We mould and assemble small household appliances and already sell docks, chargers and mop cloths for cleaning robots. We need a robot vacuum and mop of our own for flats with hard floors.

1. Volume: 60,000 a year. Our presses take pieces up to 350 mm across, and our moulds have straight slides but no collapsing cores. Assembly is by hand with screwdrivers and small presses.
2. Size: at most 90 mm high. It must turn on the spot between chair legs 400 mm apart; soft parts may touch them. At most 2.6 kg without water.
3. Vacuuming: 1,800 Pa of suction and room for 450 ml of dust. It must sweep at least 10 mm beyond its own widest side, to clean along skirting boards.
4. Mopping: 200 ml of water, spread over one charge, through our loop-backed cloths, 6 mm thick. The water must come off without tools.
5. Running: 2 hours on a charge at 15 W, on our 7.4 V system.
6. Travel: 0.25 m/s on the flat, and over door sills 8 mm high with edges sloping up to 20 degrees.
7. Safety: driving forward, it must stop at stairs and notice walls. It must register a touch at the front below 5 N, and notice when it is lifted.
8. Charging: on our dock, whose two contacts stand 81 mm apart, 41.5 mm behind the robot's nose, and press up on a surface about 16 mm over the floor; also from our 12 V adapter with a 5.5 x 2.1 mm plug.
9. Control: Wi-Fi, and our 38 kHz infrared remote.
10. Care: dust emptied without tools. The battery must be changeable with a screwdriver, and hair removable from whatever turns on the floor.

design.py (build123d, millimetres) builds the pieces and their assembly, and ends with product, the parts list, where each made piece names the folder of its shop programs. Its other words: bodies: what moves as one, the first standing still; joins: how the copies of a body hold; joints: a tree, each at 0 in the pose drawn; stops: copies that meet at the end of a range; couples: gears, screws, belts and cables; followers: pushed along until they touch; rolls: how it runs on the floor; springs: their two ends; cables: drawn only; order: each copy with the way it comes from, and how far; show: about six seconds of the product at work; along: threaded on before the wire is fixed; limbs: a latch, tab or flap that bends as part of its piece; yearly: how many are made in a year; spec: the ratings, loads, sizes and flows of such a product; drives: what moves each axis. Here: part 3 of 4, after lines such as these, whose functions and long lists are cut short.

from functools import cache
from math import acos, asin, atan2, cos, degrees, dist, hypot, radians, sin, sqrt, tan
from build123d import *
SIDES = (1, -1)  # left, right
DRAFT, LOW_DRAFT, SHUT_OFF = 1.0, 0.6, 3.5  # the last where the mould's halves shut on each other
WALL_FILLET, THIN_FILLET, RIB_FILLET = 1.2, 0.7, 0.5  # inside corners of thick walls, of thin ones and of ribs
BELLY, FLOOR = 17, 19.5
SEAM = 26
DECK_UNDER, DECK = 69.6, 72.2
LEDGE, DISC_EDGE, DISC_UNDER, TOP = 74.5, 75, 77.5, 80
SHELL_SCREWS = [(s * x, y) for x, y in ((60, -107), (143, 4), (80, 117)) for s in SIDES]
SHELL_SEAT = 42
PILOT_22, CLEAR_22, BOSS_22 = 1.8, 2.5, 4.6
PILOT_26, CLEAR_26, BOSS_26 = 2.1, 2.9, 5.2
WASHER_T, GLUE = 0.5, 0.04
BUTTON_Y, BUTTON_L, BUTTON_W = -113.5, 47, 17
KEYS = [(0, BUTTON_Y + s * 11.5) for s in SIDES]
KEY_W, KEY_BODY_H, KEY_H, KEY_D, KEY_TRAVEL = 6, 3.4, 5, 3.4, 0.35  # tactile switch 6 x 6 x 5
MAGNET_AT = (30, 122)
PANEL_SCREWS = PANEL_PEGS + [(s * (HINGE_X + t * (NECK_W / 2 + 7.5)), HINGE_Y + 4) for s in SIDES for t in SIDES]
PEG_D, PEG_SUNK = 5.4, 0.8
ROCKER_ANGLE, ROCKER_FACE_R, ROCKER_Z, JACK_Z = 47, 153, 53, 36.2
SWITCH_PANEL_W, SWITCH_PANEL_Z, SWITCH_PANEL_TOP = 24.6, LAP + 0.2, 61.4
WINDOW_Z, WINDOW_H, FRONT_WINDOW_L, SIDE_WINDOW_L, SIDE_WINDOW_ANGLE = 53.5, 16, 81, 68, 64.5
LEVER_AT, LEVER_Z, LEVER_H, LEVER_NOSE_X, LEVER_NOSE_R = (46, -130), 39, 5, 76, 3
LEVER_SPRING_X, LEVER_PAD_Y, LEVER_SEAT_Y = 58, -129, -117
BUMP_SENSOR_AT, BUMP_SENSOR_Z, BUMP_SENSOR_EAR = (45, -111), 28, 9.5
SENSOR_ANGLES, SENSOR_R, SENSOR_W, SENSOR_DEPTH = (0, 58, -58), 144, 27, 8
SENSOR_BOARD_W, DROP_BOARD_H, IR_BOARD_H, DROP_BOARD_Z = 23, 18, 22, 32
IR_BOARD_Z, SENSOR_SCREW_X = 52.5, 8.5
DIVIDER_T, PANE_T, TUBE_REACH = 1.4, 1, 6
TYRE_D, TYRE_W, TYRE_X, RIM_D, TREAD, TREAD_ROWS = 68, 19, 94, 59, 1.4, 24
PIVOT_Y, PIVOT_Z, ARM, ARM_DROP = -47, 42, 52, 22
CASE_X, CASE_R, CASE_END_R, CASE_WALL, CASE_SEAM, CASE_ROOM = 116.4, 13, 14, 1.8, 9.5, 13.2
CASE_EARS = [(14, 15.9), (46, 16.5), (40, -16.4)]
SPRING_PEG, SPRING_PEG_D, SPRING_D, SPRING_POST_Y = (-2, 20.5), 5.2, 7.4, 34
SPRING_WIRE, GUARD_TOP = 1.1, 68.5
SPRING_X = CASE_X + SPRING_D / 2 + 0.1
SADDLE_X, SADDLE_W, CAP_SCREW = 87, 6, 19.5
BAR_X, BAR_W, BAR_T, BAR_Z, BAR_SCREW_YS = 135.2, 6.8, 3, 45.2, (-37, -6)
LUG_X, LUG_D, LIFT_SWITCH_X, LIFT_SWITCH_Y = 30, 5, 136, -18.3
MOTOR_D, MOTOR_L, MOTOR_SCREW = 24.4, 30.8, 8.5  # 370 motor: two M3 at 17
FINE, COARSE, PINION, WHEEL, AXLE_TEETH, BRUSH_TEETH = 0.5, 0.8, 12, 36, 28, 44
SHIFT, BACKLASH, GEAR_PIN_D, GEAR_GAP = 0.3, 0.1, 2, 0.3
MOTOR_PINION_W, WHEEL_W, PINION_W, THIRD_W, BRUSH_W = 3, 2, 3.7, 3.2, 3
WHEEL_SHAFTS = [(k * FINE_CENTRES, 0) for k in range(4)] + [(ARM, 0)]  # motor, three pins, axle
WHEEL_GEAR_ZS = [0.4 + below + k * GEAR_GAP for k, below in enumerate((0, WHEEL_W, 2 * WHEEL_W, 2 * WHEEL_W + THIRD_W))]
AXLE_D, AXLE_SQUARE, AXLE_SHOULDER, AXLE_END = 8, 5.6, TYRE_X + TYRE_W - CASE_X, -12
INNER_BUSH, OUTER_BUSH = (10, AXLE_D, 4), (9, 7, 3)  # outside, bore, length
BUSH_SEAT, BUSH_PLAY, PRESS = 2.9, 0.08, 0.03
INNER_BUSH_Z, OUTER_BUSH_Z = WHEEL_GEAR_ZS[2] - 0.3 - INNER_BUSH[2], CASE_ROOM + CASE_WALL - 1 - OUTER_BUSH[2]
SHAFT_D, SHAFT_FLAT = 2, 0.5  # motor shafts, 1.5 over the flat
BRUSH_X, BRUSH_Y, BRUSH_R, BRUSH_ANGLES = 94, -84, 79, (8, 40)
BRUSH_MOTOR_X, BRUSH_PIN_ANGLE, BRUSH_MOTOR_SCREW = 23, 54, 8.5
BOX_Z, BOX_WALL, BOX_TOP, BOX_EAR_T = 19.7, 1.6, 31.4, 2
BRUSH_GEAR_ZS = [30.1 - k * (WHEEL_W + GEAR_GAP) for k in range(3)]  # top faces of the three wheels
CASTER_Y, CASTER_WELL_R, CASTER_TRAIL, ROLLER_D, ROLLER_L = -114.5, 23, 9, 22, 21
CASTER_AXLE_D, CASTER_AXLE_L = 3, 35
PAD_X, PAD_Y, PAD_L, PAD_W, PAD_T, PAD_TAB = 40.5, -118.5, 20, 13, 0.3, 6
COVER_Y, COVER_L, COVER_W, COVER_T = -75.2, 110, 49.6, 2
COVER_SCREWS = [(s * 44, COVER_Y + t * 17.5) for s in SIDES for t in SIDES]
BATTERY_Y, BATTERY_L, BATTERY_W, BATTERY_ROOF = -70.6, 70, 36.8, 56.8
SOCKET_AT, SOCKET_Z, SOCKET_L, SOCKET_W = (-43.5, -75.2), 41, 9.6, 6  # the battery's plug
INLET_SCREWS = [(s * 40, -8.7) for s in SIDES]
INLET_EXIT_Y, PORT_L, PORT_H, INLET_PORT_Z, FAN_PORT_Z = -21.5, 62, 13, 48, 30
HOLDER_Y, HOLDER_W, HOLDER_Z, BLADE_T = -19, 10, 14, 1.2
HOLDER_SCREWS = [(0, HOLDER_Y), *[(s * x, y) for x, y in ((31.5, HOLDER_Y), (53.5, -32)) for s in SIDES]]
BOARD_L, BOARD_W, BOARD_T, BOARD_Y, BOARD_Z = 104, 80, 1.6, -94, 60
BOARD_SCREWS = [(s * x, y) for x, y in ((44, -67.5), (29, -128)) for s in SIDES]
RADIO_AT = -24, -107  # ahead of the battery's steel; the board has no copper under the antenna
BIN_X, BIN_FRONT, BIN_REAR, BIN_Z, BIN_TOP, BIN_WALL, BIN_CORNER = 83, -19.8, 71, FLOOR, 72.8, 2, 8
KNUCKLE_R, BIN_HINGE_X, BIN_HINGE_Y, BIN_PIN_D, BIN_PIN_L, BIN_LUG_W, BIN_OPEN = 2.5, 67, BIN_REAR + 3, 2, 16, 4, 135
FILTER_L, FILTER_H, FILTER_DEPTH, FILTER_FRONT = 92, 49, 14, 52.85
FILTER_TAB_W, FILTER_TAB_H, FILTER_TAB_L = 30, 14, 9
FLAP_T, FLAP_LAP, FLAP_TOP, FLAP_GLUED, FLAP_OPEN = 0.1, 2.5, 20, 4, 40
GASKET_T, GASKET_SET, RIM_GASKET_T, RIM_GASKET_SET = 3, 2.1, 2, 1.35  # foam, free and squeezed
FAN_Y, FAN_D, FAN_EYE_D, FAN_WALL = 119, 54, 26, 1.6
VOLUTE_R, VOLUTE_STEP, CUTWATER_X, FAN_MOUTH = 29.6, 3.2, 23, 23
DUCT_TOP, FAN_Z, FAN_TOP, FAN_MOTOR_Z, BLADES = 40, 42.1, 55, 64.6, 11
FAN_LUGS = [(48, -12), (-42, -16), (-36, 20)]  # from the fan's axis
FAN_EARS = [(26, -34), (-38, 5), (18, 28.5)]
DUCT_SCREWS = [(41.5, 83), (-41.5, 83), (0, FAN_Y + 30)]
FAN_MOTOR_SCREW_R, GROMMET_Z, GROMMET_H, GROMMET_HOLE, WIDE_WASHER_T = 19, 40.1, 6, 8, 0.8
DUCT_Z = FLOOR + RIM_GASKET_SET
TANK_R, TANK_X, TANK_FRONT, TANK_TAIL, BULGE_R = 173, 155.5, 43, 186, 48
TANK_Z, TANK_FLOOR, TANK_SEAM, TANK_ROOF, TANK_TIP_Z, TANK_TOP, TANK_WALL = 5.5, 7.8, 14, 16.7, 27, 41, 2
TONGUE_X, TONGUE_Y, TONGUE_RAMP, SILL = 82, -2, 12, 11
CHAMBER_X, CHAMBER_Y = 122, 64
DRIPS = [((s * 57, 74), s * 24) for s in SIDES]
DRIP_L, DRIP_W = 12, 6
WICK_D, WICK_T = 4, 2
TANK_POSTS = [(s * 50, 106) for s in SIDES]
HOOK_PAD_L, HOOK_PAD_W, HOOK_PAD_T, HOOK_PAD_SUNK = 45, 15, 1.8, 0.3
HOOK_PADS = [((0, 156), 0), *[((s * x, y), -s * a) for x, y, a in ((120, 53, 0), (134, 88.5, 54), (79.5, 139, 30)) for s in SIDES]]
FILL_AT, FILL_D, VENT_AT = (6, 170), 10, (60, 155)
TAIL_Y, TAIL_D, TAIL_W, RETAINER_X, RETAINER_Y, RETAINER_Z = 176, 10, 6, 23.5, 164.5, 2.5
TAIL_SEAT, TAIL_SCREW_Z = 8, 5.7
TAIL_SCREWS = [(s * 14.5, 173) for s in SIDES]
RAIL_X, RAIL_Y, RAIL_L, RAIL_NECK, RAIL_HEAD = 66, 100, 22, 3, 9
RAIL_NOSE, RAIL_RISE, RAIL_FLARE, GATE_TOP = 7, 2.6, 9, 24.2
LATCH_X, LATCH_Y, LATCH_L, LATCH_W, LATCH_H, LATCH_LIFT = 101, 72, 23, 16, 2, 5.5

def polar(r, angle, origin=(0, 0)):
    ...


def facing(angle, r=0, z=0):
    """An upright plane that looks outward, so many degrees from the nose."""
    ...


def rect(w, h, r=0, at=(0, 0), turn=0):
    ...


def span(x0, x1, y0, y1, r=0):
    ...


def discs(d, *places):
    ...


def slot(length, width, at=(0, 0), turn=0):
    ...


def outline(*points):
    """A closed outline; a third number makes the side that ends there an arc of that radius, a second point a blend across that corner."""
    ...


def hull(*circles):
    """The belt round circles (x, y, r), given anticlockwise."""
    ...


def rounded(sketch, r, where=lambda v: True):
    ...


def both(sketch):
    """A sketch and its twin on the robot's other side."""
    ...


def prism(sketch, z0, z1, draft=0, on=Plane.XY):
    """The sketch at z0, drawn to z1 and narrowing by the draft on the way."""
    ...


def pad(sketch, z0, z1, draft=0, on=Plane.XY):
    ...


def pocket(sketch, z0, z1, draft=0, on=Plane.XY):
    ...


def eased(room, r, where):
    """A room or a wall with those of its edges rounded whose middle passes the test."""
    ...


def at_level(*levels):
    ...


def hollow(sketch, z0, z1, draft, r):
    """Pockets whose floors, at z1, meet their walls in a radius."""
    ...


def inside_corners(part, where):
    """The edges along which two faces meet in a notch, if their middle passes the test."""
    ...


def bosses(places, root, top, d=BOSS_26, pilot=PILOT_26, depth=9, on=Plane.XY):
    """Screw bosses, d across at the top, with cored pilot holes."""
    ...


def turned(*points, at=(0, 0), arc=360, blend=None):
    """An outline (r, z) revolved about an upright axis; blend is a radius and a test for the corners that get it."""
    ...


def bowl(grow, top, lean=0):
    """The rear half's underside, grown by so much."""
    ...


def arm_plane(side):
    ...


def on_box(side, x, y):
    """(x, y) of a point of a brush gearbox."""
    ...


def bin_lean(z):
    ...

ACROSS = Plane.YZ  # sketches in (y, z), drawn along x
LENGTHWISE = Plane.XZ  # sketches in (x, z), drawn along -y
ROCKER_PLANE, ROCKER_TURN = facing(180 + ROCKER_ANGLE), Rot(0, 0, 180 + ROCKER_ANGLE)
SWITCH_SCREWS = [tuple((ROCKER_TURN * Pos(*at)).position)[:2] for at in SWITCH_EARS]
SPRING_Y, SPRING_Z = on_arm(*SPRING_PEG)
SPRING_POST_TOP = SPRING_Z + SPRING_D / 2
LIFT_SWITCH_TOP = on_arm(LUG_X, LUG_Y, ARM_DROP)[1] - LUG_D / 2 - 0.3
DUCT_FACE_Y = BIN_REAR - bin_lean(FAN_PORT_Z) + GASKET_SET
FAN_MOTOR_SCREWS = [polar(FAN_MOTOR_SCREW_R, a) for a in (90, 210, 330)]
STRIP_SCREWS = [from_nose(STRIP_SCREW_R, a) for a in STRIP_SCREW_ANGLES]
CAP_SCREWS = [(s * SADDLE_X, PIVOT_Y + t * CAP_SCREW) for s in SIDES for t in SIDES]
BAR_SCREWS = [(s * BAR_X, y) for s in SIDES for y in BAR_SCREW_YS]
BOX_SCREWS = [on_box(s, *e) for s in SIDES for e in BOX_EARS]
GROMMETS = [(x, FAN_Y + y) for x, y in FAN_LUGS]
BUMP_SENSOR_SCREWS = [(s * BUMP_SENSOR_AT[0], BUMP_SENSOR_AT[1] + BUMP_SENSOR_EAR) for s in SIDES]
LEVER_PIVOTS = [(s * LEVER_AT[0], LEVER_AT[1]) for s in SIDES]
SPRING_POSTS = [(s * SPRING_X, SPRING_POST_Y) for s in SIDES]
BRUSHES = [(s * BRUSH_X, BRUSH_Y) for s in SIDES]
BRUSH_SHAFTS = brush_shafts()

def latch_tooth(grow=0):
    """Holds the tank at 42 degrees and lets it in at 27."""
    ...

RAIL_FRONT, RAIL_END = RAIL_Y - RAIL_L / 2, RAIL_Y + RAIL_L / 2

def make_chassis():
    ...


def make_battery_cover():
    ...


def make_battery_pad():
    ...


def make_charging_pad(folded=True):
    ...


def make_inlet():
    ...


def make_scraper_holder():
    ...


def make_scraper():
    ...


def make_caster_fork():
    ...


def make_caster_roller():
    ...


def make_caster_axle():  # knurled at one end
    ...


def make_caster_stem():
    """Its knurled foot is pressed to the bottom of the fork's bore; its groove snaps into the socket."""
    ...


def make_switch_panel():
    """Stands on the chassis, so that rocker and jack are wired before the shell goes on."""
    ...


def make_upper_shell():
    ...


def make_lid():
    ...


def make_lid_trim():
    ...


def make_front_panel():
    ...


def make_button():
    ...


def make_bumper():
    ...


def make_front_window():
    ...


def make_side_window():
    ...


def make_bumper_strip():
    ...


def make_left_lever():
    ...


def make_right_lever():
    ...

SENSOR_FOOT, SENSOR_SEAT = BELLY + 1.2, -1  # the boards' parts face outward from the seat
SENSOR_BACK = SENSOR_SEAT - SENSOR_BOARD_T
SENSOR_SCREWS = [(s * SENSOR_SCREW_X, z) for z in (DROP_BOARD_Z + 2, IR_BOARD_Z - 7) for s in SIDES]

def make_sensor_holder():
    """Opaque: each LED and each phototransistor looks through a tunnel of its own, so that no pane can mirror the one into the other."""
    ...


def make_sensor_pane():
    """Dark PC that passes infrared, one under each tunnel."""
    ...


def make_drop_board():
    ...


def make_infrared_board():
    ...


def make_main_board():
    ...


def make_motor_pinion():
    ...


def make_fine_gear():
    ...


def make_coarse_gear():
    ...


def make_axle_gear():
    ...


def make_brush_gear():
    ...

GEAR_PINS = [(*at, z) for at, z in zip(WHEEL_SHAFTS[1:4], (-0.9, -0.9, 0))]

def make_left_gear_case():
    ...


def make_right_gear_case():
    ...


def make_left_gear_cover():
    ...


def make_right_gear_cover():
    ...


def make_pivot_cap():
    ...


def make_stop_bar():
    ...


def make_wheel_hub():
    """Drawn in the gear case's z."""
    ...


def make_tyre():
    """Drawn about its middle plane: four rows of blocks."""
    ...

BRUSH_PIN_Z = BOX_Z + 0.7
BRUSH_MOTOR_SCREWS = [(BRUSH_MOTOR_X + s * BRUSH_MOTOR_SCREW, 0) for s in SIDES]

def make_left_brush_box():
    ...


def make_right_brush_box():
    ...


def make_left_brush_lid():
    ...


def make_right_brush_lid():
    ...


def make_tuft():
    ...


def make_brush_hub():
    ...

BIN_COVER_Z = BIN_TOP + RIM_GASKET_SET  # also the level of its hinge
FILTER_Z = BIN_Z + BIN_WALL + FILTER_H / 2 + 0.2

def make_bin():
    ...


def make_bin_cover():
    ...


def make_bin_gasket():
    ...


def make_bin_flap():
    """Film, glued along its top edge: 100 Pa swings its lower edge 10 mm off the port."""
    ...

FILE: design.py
@cache
def make_filter_frame():
    """Drawn lying on its grid, which faces the dust."""
    with BuildPart() as p:
        pad(rect(FILTER_L, FILTER_H, 1.5), FILTER_DEPTH, 0, LOW_DRAFT)
        pocket(rect(FILTER_L - 3, FILTER_H - 3, 0.5), FILTER_DEPTH, 1.5, LOW_DRAFT)
        pocket(Sketch() + [rect(26, FILTER_H - 9, 2, (k * 28.5, 0)) for k in (-1, 0, 1)], 0, 1.5)
        # pull tab; on a frame that is put in back to front, its cheeks strike the bin's rim
        half, edge = FILTER_TAB_W / 2, 0.2 - FILTER_H / 2
        pad(span(-half, half, edge, edge + FILTER_TAB_H) - span(1.5 - half, half - 1.5, edge + 1.5, 0), 0, -FILTER_TAB_L, LOW_DRAFT)
    return p.part


def filter_layer(thickness):
    with BuildPart() as p:
        pad(rect(FILTER_L - 3.4, FILTER_H - 3.4, 1), 0, thickness)
    return p.part


@cache
def make_filter_mesh():
    return filter_layer(0.5)


@cache
def make_filter_foam():
    return filter_layer(3)


@cache
def make_hepa_filter():
    length, pleats = FILTER_L - 6.4, 16
    with BuildPart() as p:
        pad(rect(FILTER_L - 3.4, FILTER_H - 3.4, 1) - rect(length, FILTER_H - 6.4), 0, 9)
        zigzag = [(length * (k / pleats / 2 - 0.5), 0.3 + 7.2 * (k % 2)) for k in range(2 * pleats + 1)]
        pad(outline(*zigzag, *[(x, z + 1.2) for x, z in zigzag[::-1]]), 3 - FILTER_H / 2, FILTER_H / 2 - 3, on=LENGTHWISE)
    return p.part


@cache
def make_filter_gasket():
    """Covers the rims of both element and frame, so no dust passes between them."""
    with BuildPart() as p:
        pad(rect(FILTER_L, FILTER_H, 1.5) - rect(FILTER_L - 7, FILTER_H - 7, 1), 0, GASKET_T)
    return p.part


@cache
def make_port_gasket():
    with BuildPart() as p:
        pad(rect(PORT_L + 8, PORT_H + 7, 6) - rect(PORT_L, PORT_H, 3), 0, GASKET_T)
    return p.part


# ---------------------------------------------------------------- blower

def duct_plan(inset):
    front = DUCT_FACE_Y + 6
    return hull((-30, front, 6 - inset), (30, front, 6 - inset), (0, FAN_Y, 25 - inset))


@cache
def make_fan_duct():
    with BuildPart() as p:
        pad(duct_plan(0), DUCT_Z, DUCT_TOP, LOW_DRAFT)
        pad(span(-PORT_L / 2 - 4.5, PORT_L / 2 + 4.5, DUCT_Z, DUCT_TOP), -DUCT_FACE_Y, -DUCT_FACE_Y - 2.2, on=LENGTHWISE)
        for x, y in DUCT_SCREWS:
            pad(hull((x, y, 3.4), (x * 0.7, y if x else y - 8, 4)), FLOOR + 7.5, FLOOR + 9.5)
        hollow(duct_plan(2), DUCT_Z, DUCT_TOP - 2, LOW_DRAFT, WALL_FILLET)
        pocket(discs(CLEAR_26, *DUCT_SCREWS), FLOOR, DUCT_TOP)
        pocket(rect(PORT_L, PORT_H, 3, (0, FAN_PORT_Z)), 1 - DUCT_FACE_Y, -DUCT_FACE_Y - 5, on=LENGTHWISE)
        pocket(discs(FAN_EYE_D + 6, (0, FAN_Y)), DUCT_TOP - 2, DUCT_TOP)
    return p.part


@cache
def make_duct_gasket():
    with BuildPart() as p:
        pad(duct_plan(0) - duct_plan(3.2), 0, RIM_GASKET_T)
    return p.part


@cache
def make_fan_gasket():
    with BuildPart() as p:
        pad(discs(FAN_EYE_D + 18) - discs(FAN_EYE_D + 6), 0, GASKET_T)
    return p.part


def volute(grow, mouth):
    """The scroll: four quarter circles, each a step larger, so that its passage widens from 2.4 at the cutwater to 13.8 at the outlet."""
    r, step = VOLUTE_R + grow, VOLUTE_STEP
    ends = [(r - step / 2, step / 2), (-step / 2, r + step / 2), (-r - 1.5 * step, -step / 2), (step / 2, -r - 2.5 * step), (r + 3.5 * step, step / 2)]
    scroll = outline(ends[0], *[(*at, -r - k * step) for k, at in enumerate(ends[1:])])
    return scroll + span(CUTWATER_X - grow, ends[-1][0], step / 2, mouth)


def fan_ears(places, r):
    return Sketch() + [hull((x, y, r), (x * 0.75, y * 0.75, r + 1)) for x, y in places]


@cache
def make_fan_housing():
    floor = FAN_Z + FAN_WALL
    with BuildPart() as p:
        pad(volute(FAN_WALL, FAN_MOUTH), FAN_Z, FAN_TOP, LOW_DRAFT)
        pad(fan_ears(FAN_LUGS, GROMMET_HOLE / 2 + 2.4), FAN_Z, FAN_Z + 2)
        pad(fan_ears(FAN_EARS, BOSS_22 / 2), FAN_Z, FAN_TOP, LOW_DRAFT)
        hollow(volute(0, FAN_MOUTH + 3), FAN_TOP, floor, LOW_DRAFT, FAN_WALL / 2)
        pocket(discs(FAN_EYE_D) + discs(GROMMET_HOLE, *FAN_LUGS), FAN_Z, floor + 1)
        pocket(discs(PILOT_22, *FAN_EARS), FAN_TOP, FAN_Z, LOW_DRAFT)
    return p.part


@cache
def make_fan_cover():
    top = FAN_TOP + FAN_WALL
    with BuildPart() as p:
        pad(volute(FAN_WALL, FAN_MOUTH) + fan_ears(FAN_EARS, BOSS_22 / 2 + 0.4), FAN_TOP, top)
        pad(volute(-0.2, 5) - volute(-1.2, 5) - span(CUTWATER_X - 4, 50, -2, 40), FAN_TOP, FAN_TOP - 1)
        pocket(discs(CLEAR_22, *FAN_EARS) + discs(5), FAN_TOP, top)
        bosses(FAN_MOTOR_SCREWS, top, FAN_MOTOR_Z, BOSS_22, PILOT_22, 7.5)
    return p.part


SHROUD_Z, BLADE_Z, DISC_Z = FAN_Z + FAN_WALL + 1, FAN_Z + FAN_WALL + 2.2, FAN_TOP - 2.6


@cache
def make_impeller():
    with BuildPart() as p:
        pad(discs(FAN_D), DISC_Z, DISC_Z + 1.4)
        add(turned((0, DISC_Z - 5.5), (2.8, DISC_Z - 5.5), (4.2, DISC_Z), (0, DISC_Z)))
        blade = outline(polar(12, 0), (*polar(FAN_D / 2 - 0.3, -52), 22), polar(FAN_D / 2 - 0.3, -56.5), (*polar(11.4, -5), -21))
        pad(Sketch() + [blade.moved(Rot(0, 0, 360 * k / BLADES)) for k in range(BLADES)], DISC_Z, BLADE_Z, DRAFT)
        pocket(discs(3 - PRESS), DISC_Z - 5.5, FAN_TOP)
    return p.part


@cache
def make_impeller_shroud():
    with BuildPart() as p:
        pad(discs(FAN_D + 1.4), SHROUD_Z, BLADE_Z + 0.6)
        pocket(discs(FAN_D - 0.52), BLADE_Z, BLADE_Z + 0.6)  # its rim centres it on the blade tips
        pocket(discs(FAN_EYE_D - 4.4), SHROUD_Z, BLADE_Z)
        pad(discs(FAN_EYE_D - 2) - discs(FAN_EYE_D - 4.4), SHROUD_Z, SHROUD_Z - 2)
    return p.part


# ---------------------------------------------------------------- water tank

def tank_plan(inset=0):
    plan = (discs(2 * (TANK_R - inset)) + discs(2 * (BULGE_R - inset), (0, TANK_TAIL - BULGE_R))) & span(inset - TANK_X, TANK_X - inset, TANK_FRONT + inset, 200)
    plan = rounded(plan, 20 - inset, lambda v: v.Y < TANK_FRONT + inset + 1)
    return rounded(plan, 25 - inset, lambda v: 68 < v.Y < TANK_TAIL - 5 and abs(v.X) > 5)


def chamber_plan(inset=0):
    return tank_plan(inset) - span(-CHAMBER_X - inset, CHAMBER_X + inset, 0, CHAMBER_Y + inset, 4 + inset)


def tank_body(inset, bottom):
    """The clear top's form: a crescent round the body, falling to its tips, and a flat chamber under the chassis."""
    top, tip = TANK_TOP - inset, TANK_TIP_Z - inset
    side = outline((0, 0), (200, 0), (200, top), (114 + inset / 3, top), (80 + inset / 3, tip), (0, tip))
    side = rounded(rounded(side, 45 - inset, lambda v: abs(v.Y - top) < 0.1 and v.X < 150), 18 + inset, lambda v: abs(v.Y - tip) < 0.1 and v.X > 10)
    with BuildPart() as p:
        pad(chamber_plan(inset), bottom, TANK_TOP + 1, DRAFT)
        add(prism(side, -200, 200, on=ACROSS), mode=Mode.INTERSECT)
        if not inset:
            fillet([e for e in p.edges() if e.bounding_box().min.Z > tip - 0.1 and len([f for f in p.faces() if abs(f.normal_at().Z) < 0.1 and any(e.is_same(x) for x in f.edges())]) == 1], 1.4)
        add(bowl(BELLY - TANK_ROOF + inset, TANK_TOP + 2, 0.35), mode=Mode.SUBTRACT)
        pocket(span(-200, 200, 0, 57 + inset), 21.5 - inset, TANK_TOP + 2, -8)
    return p.part


@cache
def make_tank_top():
    with BuildPart() as p:
        add(tank_body(0, TANK_SEAM))
        add(tank_body(TANK_WALL, TANK_SEAM), mode=Mode.SUBTRACT)
        fillet(inside_corners(p.part, lambda at: at.Z > TANK_TIP_Z - TANK_WALL - 0.1), THIN_FILLET)
        # filler neck, air vent
        pad(discs(FILL_D + 3.4, FILL_AT), TANK_TOP - 1, TANK_TOP - 4.5, DRAFT)
        fillet(inside_corners(p.part, at_level(TANK_TOP - TANK_WALL)), THIN_FILLET)
        pocket(discs(FILL_D, FILL_AT) + discs(1.5, VENT_AT), TANK_TOP - 4.5, TANK_TOP, -LOW_DRAFT)
        pocket(discs(5.5, VENT_AT), TANK_TOP - 0.5, TANK_TOP)
        # rails, whose pointed and upturned noses find their slots from 3 aside and 4.5 below; the latches' dimples
        knee, under = RAIL_FRONT + RAIL_NOSE, FLOOR + 0.2
        ski = outline((RAIL_FRONT, under + RAIL_RISE), (knee, under), (RAIL_END, under), (RAIL_END, under + 2), (knee, under + 2), (RAIL_FRONT, GATE_TOP - 0.4))
        edge = [(RAIL_NECK / 2, RAIL_FRONT), (RAIL_HEAD / 2, knee), (RAIL_HEAD / 2, RAIL_END)]
        head = both(outline(*[(RAIL_X + x, y) for x, y in edge], *[(RAIL_X - x, y) for x, y in edge[::-1]]))
        add(prism(head, under, GATE_TOP) & prism(ski, -100, 100, on=ACROSS))
        for s in SIDES:
            pad(outline((RAIL_FRONT, TANK_ROOF), (RAIL_END, TANK_ROOF), (RAIL_END, under), (knee, under), (RAIL_FRONT, under + RAIL_RISE)), s * RAIL_X - RAIL_NECK / 2, s * RAIL_X + RAIL_NECK / 2, on=ACROSS)
        fillet(inside_corners(p.part, lambda at: abs(abs(at.X) - RAIL_X) < RAIL_NECK and abs(at.Y - RAIL_Y) < 1 and at.Z < FLOOR), RIB_FILLET)
        pad(both(rect(LATCH_W + 5, 9, 0, (LATCH_X, LATCH_Y + 0.8))), TANK_ROOF - 1, TANK_ROOF - TANK_WALL - LATCH_H + 0.3, 10)
        for s in SIDES:
            pocket(latch_tooth(0.1), s * (LATCH_X - LATCH_W / 2 - 0.5), s * (LATCH_X + LATCH_W / 2 + 0.5), on=ACROSS)
    return p.part


def hook_pad_plans(grow):
    return Sketch() + [rect(HOOK_PAD_L + 2 * grow, HOOK_PAD_W + 2 * grow, 2.5, at, turn) for at, turn in HOOK_PADS]


def tongue_ramp(lift):
    """What lies under the tongue's leading slope, which rides up over sills."""
    slope = (SILL - TANK_Z) / TONGUE_RAMP
    return outline((TONGUE_Y - 1, 0), (TONGUE_Y + (SILL + lift) / slope, 0), (TONGUE_Y - 1, SILL + lift + slope))


def retainer_plan(grow=0):
    plan = span(-RETAINER_X - grow, RETAINER_X + grow, RETAINER_Y - grow, 200) & discs(2 * (BULGE_R - 3 + grow), (0, TANK_TAIL - BULGE_R))
    return rounded(plan, 5 + grow, lambda v: abs(v.X) > 5)

@cache
def make_tank_base():
    plan = rounded(tank_plan() + span(-TONGUE_X, TONGUE_X, TONGUE_Y, 60), 6, lambda v: abs(abs(v.X) - TONGUE_X) < 0.1)
    with BuildPart() as p:
        pad(plan, TANK_SEAM, TANK_Z, 2)
        fillet(p.faces().sort_by(Axis.Z)[0].edges(), 2)
        pocket(tongue_ramp(0), -90, 90, on=ACROSS)
        # dry front tray, water chamber with the lip that places the top
        tray = span(2.4 - TONGUE_X, TONGUE_X - 2.4, TONGUE_Y + 2.4, 60, 4) + span(2 - CHAMBER_X, CHAMBER_X - 2, TANK_FRONT + 2.6, CHAMBER_Y, 4)
        add(eased(prism(tray, TANK_SEAM, TANK_FLOOR, DRAFT), TANK_WALL / 2, at_level(TANK_FLOOR)) - prism(tongue_ramp(2.5), -90, 90, on=ACROSS), mode=Mode.SUBTRACT)
        pad(chamber_plan(TANK_WALL + 0.2), TANK_SEAM, TANK_SEAM + 0.6)
        hollow(chamber_plan(TANK_WALL + 1.2), TANK_SEAM + 0.6, TANK_FLOOR, DRAFT, TANK_WALL / 2)
        pocket(hook_pad_plans(0.2), TANK_Z, TANK_Z + HOOK_PAD_SUNK)
        # hollow posts under the roof
        for at in TANK_POSTS:
            pad(rect(7.4, 14.4, 1.5, at), TANK_FLOOR, TANK_ROOF - TANK_WALL, DRAFT)
            pocket(rect(4.2, 11, 0, at), TANK_Z, TANK_ROOF - TANK_WALL - 1.6, DRAFT)
        fillet(inside_corners(p.part, lambda at: at_level(TANK_FLOOR)(at) and at.Y > CHAMBER_Y + 10), THIN_FILLET)
        # seat and bosses of the tail retainer, housing of its roller
        add(prism(retainer_plan(2.2) & tank_plan(1), TANK_FLOOR, TAIL_SEAT + 2.2))
        pocket(retainer_plan(0.15), TANK_Z, TAIL_SEAT)
        pocket(rect(5, 1.2, 0, (0, RETAINER_Y)), TANK_Z, TAIL_SEAT)  # room for the scar of the retainer's gate
        pad(rect(TAIL_W + 4.6, TAIL_D + 2.6, 1.5, (0, TAIL_Y)), TAIL_SEAT + 1, TAIL_D + 2.4)
        pocket(rect(TAIL_W + 1, TAIL_D + 0.2, 0, (0, TAIL_Y)), TAIL_SEAT, TAIL_D + 0.8)
        pad(discs(BOSS_26 + 0.4, *TAIL_SCREWS), TAIL_SEAT + 1, TAIL_SEAT + 8, DRAFT)
        pocket(discs(PILOT_26, *TAIL_SCREWS), TAIL_SEAT, TAIL_SEAT + 6.5, LOW_DRAFT)
        pad(both(rect(2.4, 1.9, 0, (TAIL_W / 2 + 3.6, TAIL_Y))), TAIL_SEAT, TAIL_D / 2 + 1.05)
        # collars of the drip inserts
        for at, turn in DRIPS:
            pad(slot(DRIP_L + 3, DRIP_W + 3, at, turn), TANK_FLOOR, TANK_FLOOR + 1.5)
            pocket(slot(DRIP_L, DRIP_W, at, turn), TANK_Z, TANK_FLOOR)
            pocket(rect(2, DRIP_W + 4, 0, at, turn), TANK_FLOOR, TANK_FLOOR + 1.5)  # the tank drains to its floor
    return p.part


def tail_openings():
    """Room for the tail roller, and the seats of its axle."""
    roller = rect(TAIL_W + 0.8, TAIL_D + 0.8, 1, (0, TAIL_Y)) + rect(TAIL_W + 5, 4, 0, (0, TAIL_Y))
    return prism(roller, RETAINER_Z, TAIL_SEAT, -DRAFT) + prism(rect(16.6, 2.1, 0, (0, TAIL_Y)), TAIL_D / 2 - 1, TAIL_SEAT, -DRAFT)


@cache
def make_tail_retainer():
    with BuildPart() as p:
        pad(retainer_plan(), TAIL_SEAT, TANK_Z)
        pad(retainer_plan(), TANK_Z, RETAINER_Z, 10)
        # a slope of 25 degrees lifts the tail over sills
        pocket(outline((RETAINER_Y, TANK_Z), (RETAINER_Y, RETAINER_Z), (RETAINER_Y + (TANK_Z - RETAINER_Z) / tan(radians(25)), RETAINER_Z)), -30, 30, on=ACROSS)
        pocket(both(outline((RETAINER_X, TANK_Z), (RETAINER_X, RETAINER_Z), (RETAINER_X - 3.5, RETAINER_Z))), -RETAINER_Y, -TANK_TAIL, on=LENGTHWISE)
        add(tail_openings(), mode=Mode.SUBTRACT)
        pocket(discs(CLEAR_26, *TAIL_SCREWS), RETAINER_Z, TAIL_SEAT)
        pocket(discs(5.8, *TAIL_SCREWS), RETAINER_Z, TAIL_SCREW_Z)
    return p.part


@cache
def make_tail_roller():
    r, half = TAIL_D / 2, TAIL_W / 2
    with BuildPart() as p:
        add(turned((1.1, -half), (r - 0.8, -half), (r - 0.8, half, -6.025), (1.1, half)))
    return p.part


@cache
def make_fill_plug():
    with BuildPart() as p:
        pad(rounded(rounded(span(-17, 17, 162.5, 177.5), 6.5, lambda v: v.X > 0), 1.5, lambda v: v.X < 0), TANK_TOP, TANK_TOP + 1.8)
        pad(span(-16.5, -13.5, 163.5, 176.5, 1), TANK_TOP + 1.8, TANK_TOP + 2.6)
        pad(discs(FILL_D + 0.7, FILL_AT) - discs(FILL_D - 3.5, FILL_AT), TANK_TOP, TANK_TOP - 4.5, LOW_DRAFT)
    return p.part


@cache
def make_drip_insert():
    with BuildPart() as p:
        pad(slot(DRIP_L + 0.1, DRIP_W + 0.1), TANK_Z - 0.4, TANK_FLOOR)
        pad(slot(DRIP_L + 0.7, DRIP_W + 0.7), TANK_Z + 0.8, TANK_FLOOR - 0.5)  # sealing bead
        pocket(discs(WICK_D), TANK_FLOOR - WICK_T, TANK_FLOOR)
        pocket(discs(1.3), TANK_Z - 0.4, TANK_FLOOR)
    return p.part


@cache
def make_drip_wick():
    """Meters the water: about 0.8 ml a minute each under 20 mm of head, so a tank lasts a charge."""
    with BuildPart() as p:
        pad(discs(WICK_D + 0.3), 0, WICK_T)
    return p.part


# ---------------------------------------------------------------- bought parts

def screw(d, length, head_d, head_h, tapping=True):
    point = (0.1 * d, 0.8 * d) if tapping else (0.38 * d, 0.12 * d)
    with BuildPart() as p:
        add(turned((0, -length), (point[0], -length), (d / 2, point[1] - length), (d / 2, 0), (head_d / 2, 0), (head_d / 2, 0.55 * head_h), (0.32 * head_d, head_h), (0, head_h)))
        pocket(rect(0.5 * head_d, 0.13 * head_d) + rect(0.13 * head_d, 0.5 * head_d), head_h, 0.35 * head_h)
    return p.part


@cache
def make_tapping_screw(d, length):
    return screw(d, length, round(1.9 * d, 1), 0.83 * d)


@cache
def make_machine_screw(d, length):
    return screw(d, length, {2: 4, 3: 5.6}[d], 0.8 * d, tapping=False)


@cache
def make_tube(outer, inner, length):
    """Washers, bushes, the magnet and, at their fitted length, coil springs."""
    with BuildPart() as p:
        pad(discs(outer) - discs(inner) if inner else discs(outer), 0, length)
    return p.part


@cache
def make_pin(d, length):
    with BuildPart() as p:
        pad(discs(d), 0, length)
        chamfer(p.edges().filter_by(GeomType.CIRCLE), 0.1 * d)
    return p.part


@cache
def make_wheel_motor():  # 370 motor with a Hall encoder board
    with BuildPart() as p:
        pad(discs(MOTOR_D), 0, -MOTOR_L)
        chamfer(p.edges().filter_by(GeomType.CIRCLE), 0.6)
        pad(discs(6.4), 0, 1.7)
        pad(both(rect(0.6, 2.4, 0, (9, 0))), -MOTOR_L, -MOTOR_L - 2)
        pad(discs(MOTOR_D - 1), -MOTOR_L - 2, -MOTOR_L - 3.2)
        pad(rect(13, 3.6, 0, (0, 9.2)), -MOTOR_L - 3.2, -MOTOR_L - 8.5)
        pocket(discs(2.1), 2, -MOTOR_L - 4)
        pocket(discs(3, (0, MOTOR_SCREW), (0, -MOTOR_SCREW)), 0, -3.5)
    return p.part


@cache
def make_wheel_rotor():
    with BuildPart() as p:
        pad(discs(SHAFT_D), CASE_WALL + 3.3, -MOTOR_L - 7)
        pocket(span(SHAFT_FLAT, 2, -2, 2), CASE_WALL + 3.3, CASE_WALL + 3.3 - MOTOR_PINION_W)
        pad(discs(12), -MOTOR_L - 4.2, -MOTOR_L - 7)
    return p.part


@cache
def make_brush_motor():  # 500 motor, shaft down
    with BuildPart() as p:
        pad(discs(32), 0, 19.5)
        chamfer(p.edges().filter_by(GeomType.CIRCLE), 0.7)
        pad(discs(6.2), 0, -1.6)
        pad(discs(8) + rect(2, 0.5, 0, (0, -7.5)) + rect(2, 0.5, 0, (0, -12.5)), 19.5, 21)
        pocket(discs(2.1), -2, 18)
        pocket(discs(2, (BRUSH_MOTOR_SCREW, 0), (-BRUSH_MOTOR_SCREW, 0)), 0, 3.5)
    return p.part


@cache
def make_brush_rotor():
    tip = BRUSH_GEAR_ZS[0] - WHEEL_W - 0.2 - BOX_TOP - CASE_WALL
    with BuildPart() as p:
        pad(discs(SHAFT_D), tip, 17.9)
        pocket(span(SHAFT_FLAT, 2, -2, 2), tip, tip + MOTOR_PINION_W)
    return p.part


@cache
def make_fan_motor():  # stator on its driver board
    with BuildPart() as p:
        pad(hull(*[(x, y, 5) for x, y in FAN_MOTOR_SCREWS]) + discs(32), FAN_MOTOR_Z, FAN_MOTOR_Z + 1.6)
        pad(discs(21), FAN_MOTOR_Z, FAN_MOTOR_Z - 5.6)
        pad(rect(6, 6, 0, (-6, 3)) + rect(4, 10, 0, (11, 3)), FAN_MOTOR_Z + 1.6, FAN_MOTOR_Z + 3.4)
        pocket(discs(CLEAR_22, *FAN_MOTOR_SCREWS), FAN_MOTOR_Z, FAN_MOTOR_Z + 2)
        pocket(discs(3.08), FAN_MOTOR_Z - 6, FAN_MOTOR_Z + 0.5)
    return p.part


@cache
def make_fan_rotor():
    with BuildPart() as p:
        pad(discs(26), FAN_MOTOR_Z - 0.6, FAN_MOTOR_Z - 7.2)
        pocket(discs(21.8), FAN_MOTOR_Z, FAN_MOTOR_Z - 6.2)
        pad(discs(3), FAN_MOTOR_Z + 0.4, DISC_Z - 5.5)
    return p.part


@cache
def make_grommet():
    with BuildPart() as p:
        bore, waist, rim = BOSS_26 / 2 + 0.1, GROMMET_HOLE / 2, GROMMET_HOLE / 2 + 1.5
        add(turned((bore, 0), (rim, 0), (rim, 2), (waist, 2), (waist, 4), (rim, 4), (rim, GROMMET_H), (bore, GROMMET_H)))
    return p.part


@cache
def make_battery():  # four 18650 cells in a sleeve
    with BuildPart() as p:
        pad(rect(BATTERY_W, BATTERY_W, 9.2, (0, BATTERY_W / 2)), -BATTERY_L / 2, BATTERY_L / 2, on=ACROSS)
        fillet([edge for face in p.faces().filter_by(Axis.X) for edge in face.edges()], 1.8)
    return p.part


@cache
def make_battery_socket():  # snaps into a 2 mm wall
    with BuildPart() as p:
        pad(rect(SOCKET_W, SOCKET_L), 4, -9)
        pad(rect(SOCKET_W + 1.6, SOCKET_L + 1.6), 0, 1)
        pad(both(outline((SOCKET_W / 2, -2.1), (SOCKET_W / 2 + 0.7, -2.1), (SOCKET_W / 2, -6))), -2, 2, on=LENGTHWISE)
        pocket(rect(SOCKET_W - 1.6, SOCKET_L - 1.6) + rect(1.2, 2, 0, (SOCKET_W / 2 - 1, 1.5)), -9, -3)
    return p.part


@cache
def make_battery_plug():  # keyed
    with BuildPart() as p:
        pad(rect(SOCKET_W - 1.6, SOCKET_L - 1.6) + rect(1.2, 2, 0, (SOCKET_W / 2 - 1, 1.5)), -9, -3)
        pad(rect(SOCKET_W, SOCKET_L), -9, -15)
    return p.part


@cache
def make_rocker():
    with BuildPart() as p:
        pad(rect(21, 15, 1), 0, 2)
        pad(rect(19, 12.7), 0, -11)
        pad(both(rect(0.8, 4.8, 0, (3.5, 0))), -11, -17.1)
        pad(outline((-8.3, 2), (8.3, 2), (8.3, 5.1), (0, 3.3), (-8.3, 3)), -5, 5, on=LENGTHWISE)
        pad(both(outline((9.5, -2.4), (10.1, -2.4), (9.5, -7))), -2, 2, on=LENGTHWISE)
    return p.part


@cache
def make_jack():  # takes a 5.5 x 2.1 barrel plug
    with BuildPart() as p:
        pad(rect(13, 11, 1), 0, 1)
        pad(rect(11, 9), 0, -11)
        pad(both(rect(0.5, 2.5, 0, (3, 0))), -11, -15)
        pad(both(outline((5.5, -2.3), (6.1, -2.3), (5.5, -7))), -2, 2, on=LENGTHWISE)
        pocket(discs(6) - discs(2), 1, -8.5)
    return p.part


@cache
def make_key_switch():
    with BuildPart() as p:
        pad(rect(KEY_W, KEY_W), 0, KEY_BODY_H)
        pad(rect(KEY_W + 2, 1.4), 0, 0.3)  # terminals
        pocket(rect(KEY_D + 0.1, KEY_D + 0.1), KEY_BODY_H - 2, KEY_BODY_H)
    return p.part


@cache
def make_key_plunger():
    with BuildPart() as p:
        pad(rect(KEY_D, KEY_D), KEY_BODY_H - 2 + KEY_TRAVEL, KEY_BODY_H)
        pad(discs(KEY_D - 0.2), KEY_BODY_H, KEY_H)
    return p.part


@cache
def make_radio_module():  # Wi-Fi, with its antenna at the front
    with BuildPart() as p:
        pad(rect(13.2, 16.6), 0, 0.8)
        pad(rect(12.2, 10.6, 0, (0, 2.5)), 0.8, 2.4)
    return p.part


@cache
def make_lift_switch():
    with BuildPart() as p:
        pad(rect(5.8, 12.8), FLOOR, LIFT_SWITCH_TOP)
        pocket(rect(3.1, 2.1), LIFT_SWITCH_TOP - 3.8, LIFT_SWITCH_TOP)
    return p.part


@cache
def make_lift_plunger():
    with BuildPart() as p:
        pad(rect(3, 2), LIFT_SWITCH_TOP - 2.4, LIFT_SWITCH_TOP + 1.3)
    return p.part


@cache
def make_bump_sensor():  # slotted light barrier
    with BuildPart() as p:
        pad(span(-3, 3, -6, BUMP_SENSOR_EAR + 3.2), 0, 2)
        pad(rect(6, 12), 2, 9.5)
        pocket(rect(7, 4), 3.5, 10)
        pocket(discs(CLEAR_26, (0, BUMP_SENSOR_EAR)), 0, 2)
    return p.part


@cache
def make_hook_pad():
    with BuildPart() as p:
        pad(rect(HOOK_PAD_L, HOOK_PAD_W, 2.5), 0, HOOK_PAD_T)
    return p.part


# ---------------------------------------------------------------- places

UNDER = Rot(180, 0, 0)  # a screw that goes in from below
ARMS = [arm_plane(s).location for s in SIDES]
BOXES = [Pos(*at) * Rot(0, 0, 180) for at in BRUSHES]
SENSORS = [facing(a, SENSOR_R).location for a in SENSOR_ANGLES]
FAN, CASTER, SOCKET = Pos(0, FAN_Y), Pos(0, CASTER_Y), Pos(*SOCKET_AT, SOCKET_Z) * Rot(0, 0, 90)
FILTER = Pos(0, BIN_REAR - BIN_WALL - bin_lean(FILTER_Z) - GASKET_SET, FILTER_Z) * Rot(-90 - LOW_DRAFT, 0, 0) * Pos(0, 0, -FILTER_DEPTH)
FLAP = Pos(0, BIN_FRONT + BIN_WALL + bin_lean(INLET_PORT_Z) + FLAP_T, INLET_PORT_Z) * Rot(90 + LOW_DRAFT, 0, 0)
WHEEL_SPRING = SPRING_Y + SPRING_PEG_D / 2 + 0.05, SPRING_POST_Y - BOSS_26 / 2 - 0.05
WHEEL_SPRING_L = WHEEL_SPRING[1] - WHEEL_SPRING[0]
LEVER_SPRING_D, LEVER_SPRING_L, LEVER_MID = 5, LEVER_SEAT_Y - LEVER_PAD_Y - 0.05, LEVER_Z + LEVER_H / 2
BUTTON_SPRING_D, BUTTON_SPRING_L = 5, TOP - 1.6 - DECK


def meshed(shafts, pairs, phase):
    """The turn of each gear that puts its teeth into the next one's gaps; shafts and result run from the motor to the output."""
    turns = [phase]
    for a, b, (wheel, pinion) in zip(shafts[:0:-1], shafts[-2::-1], pairs):
        way = degrees(atan2(b[1] - a[1], b[0] - a[0]))
        turns.append(way + 180 + 180 / pinion - (turns[-1] - way) * wheel / pinion)
    return turns[::-1]


WHEEL_STAGES = [(AXLE_TEETH, PINION)] + 3 * [(WHEEL, PINION)]
BRUSH_STAGES = [(BRUSH_TEETH, PINION)] + 2 * [(WHEEL, PINION)]
WHEEL_TURNS = meshed(WHEEL_SHAFTS, WHEEL_STAGES, 0)
BRUSH_AXES = [[on_box(s, *at) for at in BRUSH_SHAFTS] for s in SIDES]
BRUSH_TURNS = [meshed(axes, BRUSH_STAGES, angle) for axes, angle in zip(BRUSH_AXES, BRUSH_ANGLES)]


def wheel_gear(k, z):
    return [arm * Pos(*WHEEL_SHAFTS[k], z) * Rot(0, 0, WHEEL_TURNS[k]) for arm in ARMS]


def brush_gear(k, z):
    return [Pos(*axes[k], z) * Rot(0, 0, turns[k]) for axes, turns in zip(BRUSH_AXES, BRUSH_TURNS)]


def on_arms(points, z):
    return [arm * Pos(x, s * y, z) for arm, s in zip(ARMS, SIDES) for x, y in points]


def level(points, z):
    return [Pos(x, y, z) for x, y in points]


if __name__ == "__main__":
    screw_22, screw_29 = make_tapping_screw(2.2, 6.5), make_tapping_screw(2.9, 9.5)
    screw_26, long_26 = make_tapping_screw(2.6, 8), make_tapping_screw(2.6, 12)
    washer = make_tube(7, 3.2, WASHER_T)
    motors = [arm * Pos(0, 0, -CASE_WALL) * Rot(0, 0, turn) for arm, turn in zip(ARMS, (0, 180))]
    spring_seats = [*on_arms([SPRING_PEG], SPRING_D + 0.2), *level(SPRING_POSTS, SPRING_POST_TOP)]
    lever_seats, grommet_seats = level(LEVER_PIVOTS, LEVER_Z + LEVER_H + 0.2), level(GROMMETS, GROMMET_Z + GROMMET_H)
    assembly = Compound(children=[
        Pos() * make_chassis(),  # Chassis-1
        Pos() * make_upper_shell(),  # Upper shell-1
        Pos() * make_front_panel(),  # Front panel-1
        *[at * UNDER * screw_26 for at in level(PANEL_SCREWS, DECK_UNDER - PEG_SUNK)],  # Panel screw
        Pos() * make_lid(),  # Lid-1
        Pos() * make_lid_trim(),  # Lid trim-1
        Pos(*MAGNET_AT, DISC_UNDER - 3) * make_tube(6, 0, 3),  # Lid magnet-1
        Pos(*MAGNET_AT, DECK) * screw_26,  # Keeper screw-1
        Pos(0, BUTTON_Y) * make_button(),  # Button-1
        Pos(0, BUTTON_Y, DECK) * make_tube(BUTTON_SPRING_D, BUTTON_SPRING_D - 0.8, BUTTON_SPRING_L),  # Button spring-1
        *[at * UNDER * screw_29 for at in level(SHELL_SCREWS, SHELL_SEAT - 2)],  # Shell screw
        ROCKER_TURN * make_switch_panel(),  # Switch panel-1
        *[at * screw_26 for at in level(SWITCH_SCREWS, SWITCH_PANEL_Z + 2)],  # Switch panel screw
        ROCKER_PLANE.location * Pos(0, ROCKER_Z, ROCKER_FACE_R) * make_rocker(),  # Rocker switch-1
        ROCKER_PLANE.location * Pos(0, JACK_Z, ROCKER_FACE_R) * make_jack(),  # Charging jack-1
        Pos() * make_bumper(),  # Bumper-1
        Pos() * make_bumper_strip(),  # Bumper strip-1
        Pos() * make_front_window(),  # Front window-1
        *[Rot(0, 0, s * SIDE_WINDOW_ANGLE) * make_side_window() for s in SIDES],  # Side window
        *[at * UNDER * screw_22 for at in level(STRIP_SCREWS, SEAM - 2)],  # Strip screw
        Pos(*LEVER_PIVOTS[0]) * make_left_lever(),  # Left bumper lever-1
        Pos(*LEVER_PIVOTS[1]) * make_right_lever(),  # Right bumper lever-1
        *[Pos(s * LEVER_SPRING_X, LEVER_PAD_Y, LEVER_MID) * Rot(-90, 0, 0) * make_tube(LEVER_SPRING_D, LEVER_SPRING_D - 0.8, LEVER_SPRING_L) for s in SIDES],  # Lever spring
        *[at * washer for at in lever_seats],  # Lever washer
        *[at * Pos(0, 0, WASHER_T) * screw_26 for at in lever_seats],  # Lever screw
        *[Pos(s * BUMP_SENSOR_AT[0], BUMP_SENSOR_AT[1], BUMP_SENSOR_Z) * make_bump_sensor() for s in SIDES],  # Bump sensor
        *[at * screw_26 for at in level(BUMP_SENSOR_SCREWS, BUMP_SENSOR_Z + 2)],  # Bump sensor screw
        *[at * make_sensor_holder() for at in SENSORS],  # Sensor holder
        *[at * Pos(s * (SENSOR_W + DIVIDER_T) / 4, SENSOR_FOOT) * Rot(-90, 0, 0) * make_sensor_pane() for at in SENSORS for s in SIDES],  # Sensor window
        *[at * Pos(0, DROP_BOARD_Z, SENSOR_BACK) * make_drop_board() for at in SENSORS],  # Drop sensor board
        *[at * Pos(0, IR_BOARD_Z, SENSOR_BACK) * make_infrared_board() for at in SENSORS],  # Infrared board
        *[at * Pos(x, y, SENSOR_BACK) * UNDER * screw_22 for at in SENSORS for x, y in SENSOR_SCREWS],  # Sensor screw
        Pos(0, BOARD_Y, BOARD_Z) * make_main_board(),  # Main board-1
        *[at * make_key_switch() for at in level(KEYS, BOARD_Z + BOARD_T)],  # Key switch
        *[at * make_key_plunger() for at in level(KEYS, BOARD_Z + BOARD_T)],  # Key switch plunger
        Pos(*RADIO_AT, BOARD_Z + BOARD_T) * make_radio_module(),  # Radio module-1
        *[at * screw_26 for at in level(BOARD_SCREWS, BOARD_Z + BOARD_T)],  # Board screw
        Pos(0, BATTERY_Y, BATTERY_ROOF - BATTERY_W) * make_battery(),  # Battery-1
        SOCKET * make_battery_socket(),  # Battery socket-1
        SOCKET * make_battery_plug(),  # Battery plug-1
        Pos(0, BATTERY_Y, BELLY + COVER_T) * make_battery_pad(),  # Battery pad-1
        Pos() * make_battery_cover(),  # Battery cover-1
        *[at * UNDER * screw_26 for at in level(COVER_SCREWS, BELLY + 0.8)],  # Cover screw
        *[Pos(s * PAD_X, PAD_Y) * make_charging_pad() for s in SIDES],  # Charging pad
        Pos() * make_inlet(),  # Inlet-1
        *[at * UNDER * screw_26 for at in level(INLET_SCREWS, BELLY + 1)],  # Inlet screw
        Pos() * make_scraper(),  # Scraper-1
        Pos() * make_scraper_holder(),  # Scraper holder-1
        *[at * UNDER * screw_26 for at in level(HOLDER_SCREWS, HOLDER_Z + 0.8)],  # Scraper screw
        CASTER * make_caster_fork(),  # Caster fork-1
        CASTER * Pos(0, CASTER_TRAIL, ROLLER_D / 2) * Rot(0, 90, 0) * make_caster_roller(),  # Caster roller-1
        CASTER * Pos(-CASTER_AXLE_L / 2, CASTER_TRAIL, ROLLER_D / 2) * Rot(0, 90, 0) * make_caster_axle(),  # Caster axle-1
        CASTER * make_caster_stem(),  # Caster stem-1
        ARMS[0] * make_left_gear_case(),  # Left gear case-1
        ARMS[1] * make_right_gear_case(),  # Right gear case-1
        ARMS[0] * make_left_gear_cover(),  # Left gear cover-1
        ARMS[1] * make_right_gear_cover(),  # Right gear cover-1
        *[at * screw_22 for at in on_arms(CASE_EARS, CASE_SEAM + 2)],  # Case screw
        *[at * make_wheel_motor() for at in motors],  # Wheel motor
        *[at * make_wheel_rotor() for at in wheel_gear(0, -CASE_WALL)],  # Wheel motor shaft
        *[at * make_machine_screw(3, 5) for at in on_arms([(0, MOTOR_SCREW), (0, -MOTOR_SCREW)], 0)],  # Wheel motor screw
        *[at * make_motor_pinion() for at in wheel_gear(0, WHEEL_GEAR_ZS[0] - 0.1) + brush_gear(0, BRUSH_GEAR_ZS[0] - WHEEL_W - 0.2)],  # Motor pinion
        *[at * make_fine_gear() for k in (1, 2) for at in wheel_gear(k, WHEEL_GEAR_ZS[k - 1])],  # Compound gear
        *[at * UNDER * make_fine_gear() for k in (1, 2) for at in brush_gear(k, BRUSH_GEAR_ZS[k - 1])],  # Compound gear
        *[at * make_coarse_gear() for at in wheel_gear(3, WHEEL_GEAR_ZS[2])],  # Third gear
        *[at * make_axle_gear() for at in wheel_gear(4, 0)],  # Axle gear
        *[arm * Pos(*at) * make_pin(GEAR_PIN_D, 14) for arm in ARMS for at in GEAR_PINS],  # Wheel gear pin
        *[at * make_tube(*INNER_BUSH) for at in on_arms([(ARM, 0)], INNER_BUSH_Z)],  # Inner bush
        *[at * make_tube(*OUTER_BUSH) for at in on_arms([(ARM, 0)], OUTER_BUSH_Z)],  # Outer bush
        *[at * make_wheel_hub() for at in wheel_gear(4, 0)],  # Wheel hub
        *[at * make_tyre() for at in wheel_gear(4, TYRE_X + TYRE_W / 2 - CASE_X)],  # Tyre
        *[at * UNDER * screw_26 for at in wheel_gear(4, AXLE_END - 2)],  # Hub screw
        *[Pos(s * SADDLE_X, PIVOT_Y, PIVOT_Z) * make_pivot_cap() for s in SIDES],  # Pivot cap
        *[at * screw_26 for at in level(CAP_SCREWS, PIVOT_Z + 2.2)],  # Cap screw
        *[Pos(s * BAR_X, 0, BAR_Z) * make_stop_bar() for s in SIDES],  # Stop bar
        *[at * long_26 for at in level(BAR_SCREWS, BAR_Z + BAR_T)],  # Bar screw
        *[Pos(s * SPRING_X, WHEEL_SPRING[0], SPRING_Z) * Rot(-90, 0, 0) * make_tube(SPRING_D, SPRING_D - 2 * SPRING_WIRE, WHEEL_SPRING_L) for s in SIDES],  # Wheel spring
        *[at * washer for at in spring_seats],  # Spring washer
        *[at * Pos(0, 0, WASHER_T) * screw_26 for at in spring_seats],  # Spring screw

        *[Pos(s * LIFT_SWITCH_X, LIFT_SWITCH_Y) * make_lift_switch() for s in SIDES],  # Lift switch
        *[Pos(s * LIFT_SWITCH_X, LIFT_SWITCH_Y) * make_lift_plunger() for s in SIDES],  # Lift switch plunger
        BOXES[0] * make_left_brush_box(),  # Left brush box-1
        BOXES[1] * make_right_brush_box(),  # Right brush box-1
        BOXES[0] * make_left_brush_lid(),  # Left brush lid-1
        BOXES[1] * make_right_brush_lid(),  # Right brush lid-1
        *[at * long_26 for at in level(BOX_SCREWS, BOX_TOP + CASE_WALL)],  # Brush box screw
        *[Pos(*axes[0], BOX_TOP + CASE_WALL) * make_brush_motor() for axes in BRUSH_AXES],  # Brush motor
        *[at * make_brush_rotor() for at in brush_gear(0, BOX_TOP + CASE_WALL)],  # Brush motor shaft
        *[Pos(*on_box(s, *at), BOX_TOP) * UNDER * make_machine_screw(2, 5) for s in SIDES for at in BRUSH_MOTOR_SCREWS],  # Brush motor screw
        *[Pos(*at, BRUSH_PIN_Z) * make_pin(GEAR_PIN_D, 12) for axes in BRUSH_AXES for at in axes[1:3]],  # Brush gear pin
        *[at * make_brush_gear() for at in brush_gear(3, 0)],  # Brush gear
        *[at * make_brush_hub() for at in brush_gear(3, 0)],  # Side brush hub
        *[at * Rot(0, 0, 120 * k) * make_tuft() for at in brush_gear(3, 0) for k in range(3)],  # Bristle tuft
        Pos() * make_bin(),  # Dust bin-1
        Pos() * make_bin_cover(),  # Bin cover-1
        *[Pos(s * BIN_HINGE_X - BIN_PIN_L / 2, BIN_HINGE_Y, BIN_COVER_Z) * Rot(0, 90, 0) * make_pin(BIN_PIN_D, BIN_PIN_L) for s in SIDES],  # Bin hinge pin
        Pos(0, 0, BIN_COVER_Z - RIM_GASKET_T) * make_bin_gasket(),  # Bin gasket-1
        FLAP * make_bin_flap(),  # Bin flap-1
        FILTER * make_filter_frame(),  # Filter frame-1
        FILTER * Pos(0, 0, 1.5) * make_filter_mesh(),  # Filter mesh-1
        FILTER * Pos(0, 0, 2) * make_filter_foam(),  # Filter foam-1
        FILTER * Pos(0, 0, 5) * make_hepa_filter(),  # HEPA filter-1
        FILTER * Pos(0, 0, FILTER_DEPTH) * make_filter_gasket(),  # Filter gasket-1
        Pos(0, INLET_EXIT_Y, INLET_PORT_Z) * Rot(-90, 0, 0) * make_port_gasket(),  # Port gasket-1
        Pos(0, DUCT_FACE_Y, FAN_PORT_Z) * Rot(90, 0, 0) * make_port_gasket(),  # Port gasket-2
        Pos() * make_fan_duct(),  # Fan duct-1
        Pos(0, 0, DUCT_Z - RIM_GASKET_T) * make_duct_gasket(),  # Duct gasket-1
        *[at * screw_26 for at in level(DUCT_SCREWS, FLOOR + 9.5)],  # Duct screw
        FAN * Pos(0, 0, DUCT_TOP) * make_fan_gasket(),  # Fan gasket-1
        FAN * make_fan_housing(),  # Fan housing-1
        FAN * make_fan_cover(),  # Fan cover-1
        FAN * make_impeller(),  # Impeller-1
        FAN * make_impeller_shroud(),  # Impeller shroud-1
        FAN * make_fan_motor(),  # Fan motor-1
        FAN * make_fan_rotor(),  # Fan rotor-1
        *[FAN * at * screw_22 for at in level(FAN_EARS, FAN_TOP + FAN_WALL)],  # Fan cover screw
        *[FAN * at * screw_22 for at in level(FAN_MOTOR_SCREWS, FAN_MOTOR_Z + 1.6)],  # Fan motor screw
        *[at * make_grommet() for at in level(GROMMETS, GROMMET_Z)],  # Grommet
        *[at * make_tube(9, 3.2, WIDE_WASHER_T) for at in grommet_seats],  # Grommet washer
        *[at * Pos(0, 0, WIDE_WASHER_T) * screw_26 for at in grommet_seats],  # Grommet screw
        Pos() * make_tank_base(),  # Tank base-1
        Pos() * make_tank_top(),  # Tank top-1
        Pos() * make_fill_plug(),  # Fill plug-1
        *[Pos(*at) * Rot(0, 0, turn) * make_drip_insert() for at, turn in DRIPS],  # Drip insert
        *[Pos(*at, TANK_FLOOR - WICK_T) * make_drip_wick() for at, _ in DRIPS],  # Drip wick
        *[Pos(*at, TANK_Z + HOOK_PAD_SUNK - HOOK_PAD_T) * Rot(0, 0, turn) * make_hook_pad() for at, turn in HOOK_PADS],  # Hook pad
        Pos() * make_tail_retainer(),  # Tail retainer-1
        Pos(0, TAIL_Y, TAIL_D / 2) * Rot(0, 90, 0) * make_tail_roller(),  # Tail roller-1
        Pos(-8, TAIL_Y, TAIL_D / 2) * Rot(0, 90, 0) * make_pin(2, 16),  # Tail axle-1
        *[at * UNDER * screw_26 for at in level(TAIL_SCREWS, TAIL_SCREW_Z)],  # Tail screw
    ])


# ---------------------------------------------------------------- the product

UP, DOWN, FORWARD, BACK = [0, 0, 1], [0, 0, -1], [0, -1, 0], [0, 1, 0]
HANDS = [(0, 1, "left", "Left"), (1, -1, "right", "Right")]
BLACK, GLOSS, WHITE = "#2b2b2d plastic", "#3a3b40 plastic", "white plastic"


def made(name, material, finish, **more):
    return {name: {"folder": name.lower().replace(" ", "_"), "material": material, "finish": finish, **more}}


def bought(what, *names, **more):
    return {name: {"bought": what, **more} for name in names}


def each(name, count, group=0):
    """The names of so many copies, in the group-th lot of that size."""
    return [f"{name}-{group * count + k + 1}" for k in range(count)]


def put(copies, way, travel=30):
    return {"put": [copies] if isinstance(copies, str) else copies, "from": list(way), "travel": travel}


def first(*copies):
    return {"put": list(copies)}


def group(name, *steps):
    return {"group": name, "steps": list(steps)}


def hinge(name, on, at, axis, **more):
    return {"name": name, "type": "hinge", "on": on, "moves": name, "at": list(at), "axis": list(axis), **more}


def slide(name, at, axis, span_, **more):
    return {"name": name, "type": "slide", "on": "frame", "moves": name, "at": list(at), "axis": list(axis), "range": span_, **more}


def tapped(d, pitch, places, z):
    return [{"male": False, "d": d, "pitch": pitch, "from": [x, y, 0], "to": [x, y, z]} for x, y in places]


def wheel_train(i, hand):
    """Bodies and gears from the wheel back to the motor."""
    return [(f"{hand} wheel", f"Axle gear-{i + 1}"), (f"{hand} wheel gear 3", f"Third gear-{i + 1}"), (f"{hand} wheel gear 2", f"Compound gear-{i + 3}"),
            (f"{hand} wheel gear 1", f"Compound gear-{i + 1}"), (f"{hand} wheel rotor", f"Motor pinion-{i + 1}")]


def brush_train(i, hand):
    return [(f"{hand} brush", f"Brush gear-{i + 1}"), (f"{hand} brush gear 2", f"Compound gear-{i + 7}"), (f"{hand} brush gear 1", f"Compound gear-{i + 5}"),
            (f"{hand} brush rotor", f"Motor pinion-{i + 3}")]


def side_bodies(i, s, hand, Hand):
    n = i + 1
    bodies = {body: [gear] for body, gear in wheel_train(i, hand) + brush_train(i, hand)}
    bodies[f"{hand} wheel"] += [f"Wheel hub-{n}", f"Tyre-{n}", f"Hub screw-{n}"]
    bodies[f"{hand} wheel rotor"] += [f"Wheel motor shaft-{n}"]
    bodies[f"{hand} brush"] += [f"Side brush hub-{n}", *each("Bristle tuft", 3, i)]
    bodies[f"{hand} brush rotor"] += [f"Brush motor shaft-{n}"]
    return {f"{hand} suspension": [f"{Hand} gear case-1", f"{Hand} gear cover-1", f"Wheel motor-{n}", f"Spring washer-{n}", f"Spring screw-{n}", f"Inner bush-{n}", f"Outer bush-{n}",
                                   *each("Case screw", 3, i), *each("Wheel motor screw", 2, i), *each("Wheel gear pin", 3, i)],
            f"{hand} lever": [f"{Hand} bumper lever-1"], f"{hand} lift switch": [f"Lift switch plunger-{n}"], **bodies}
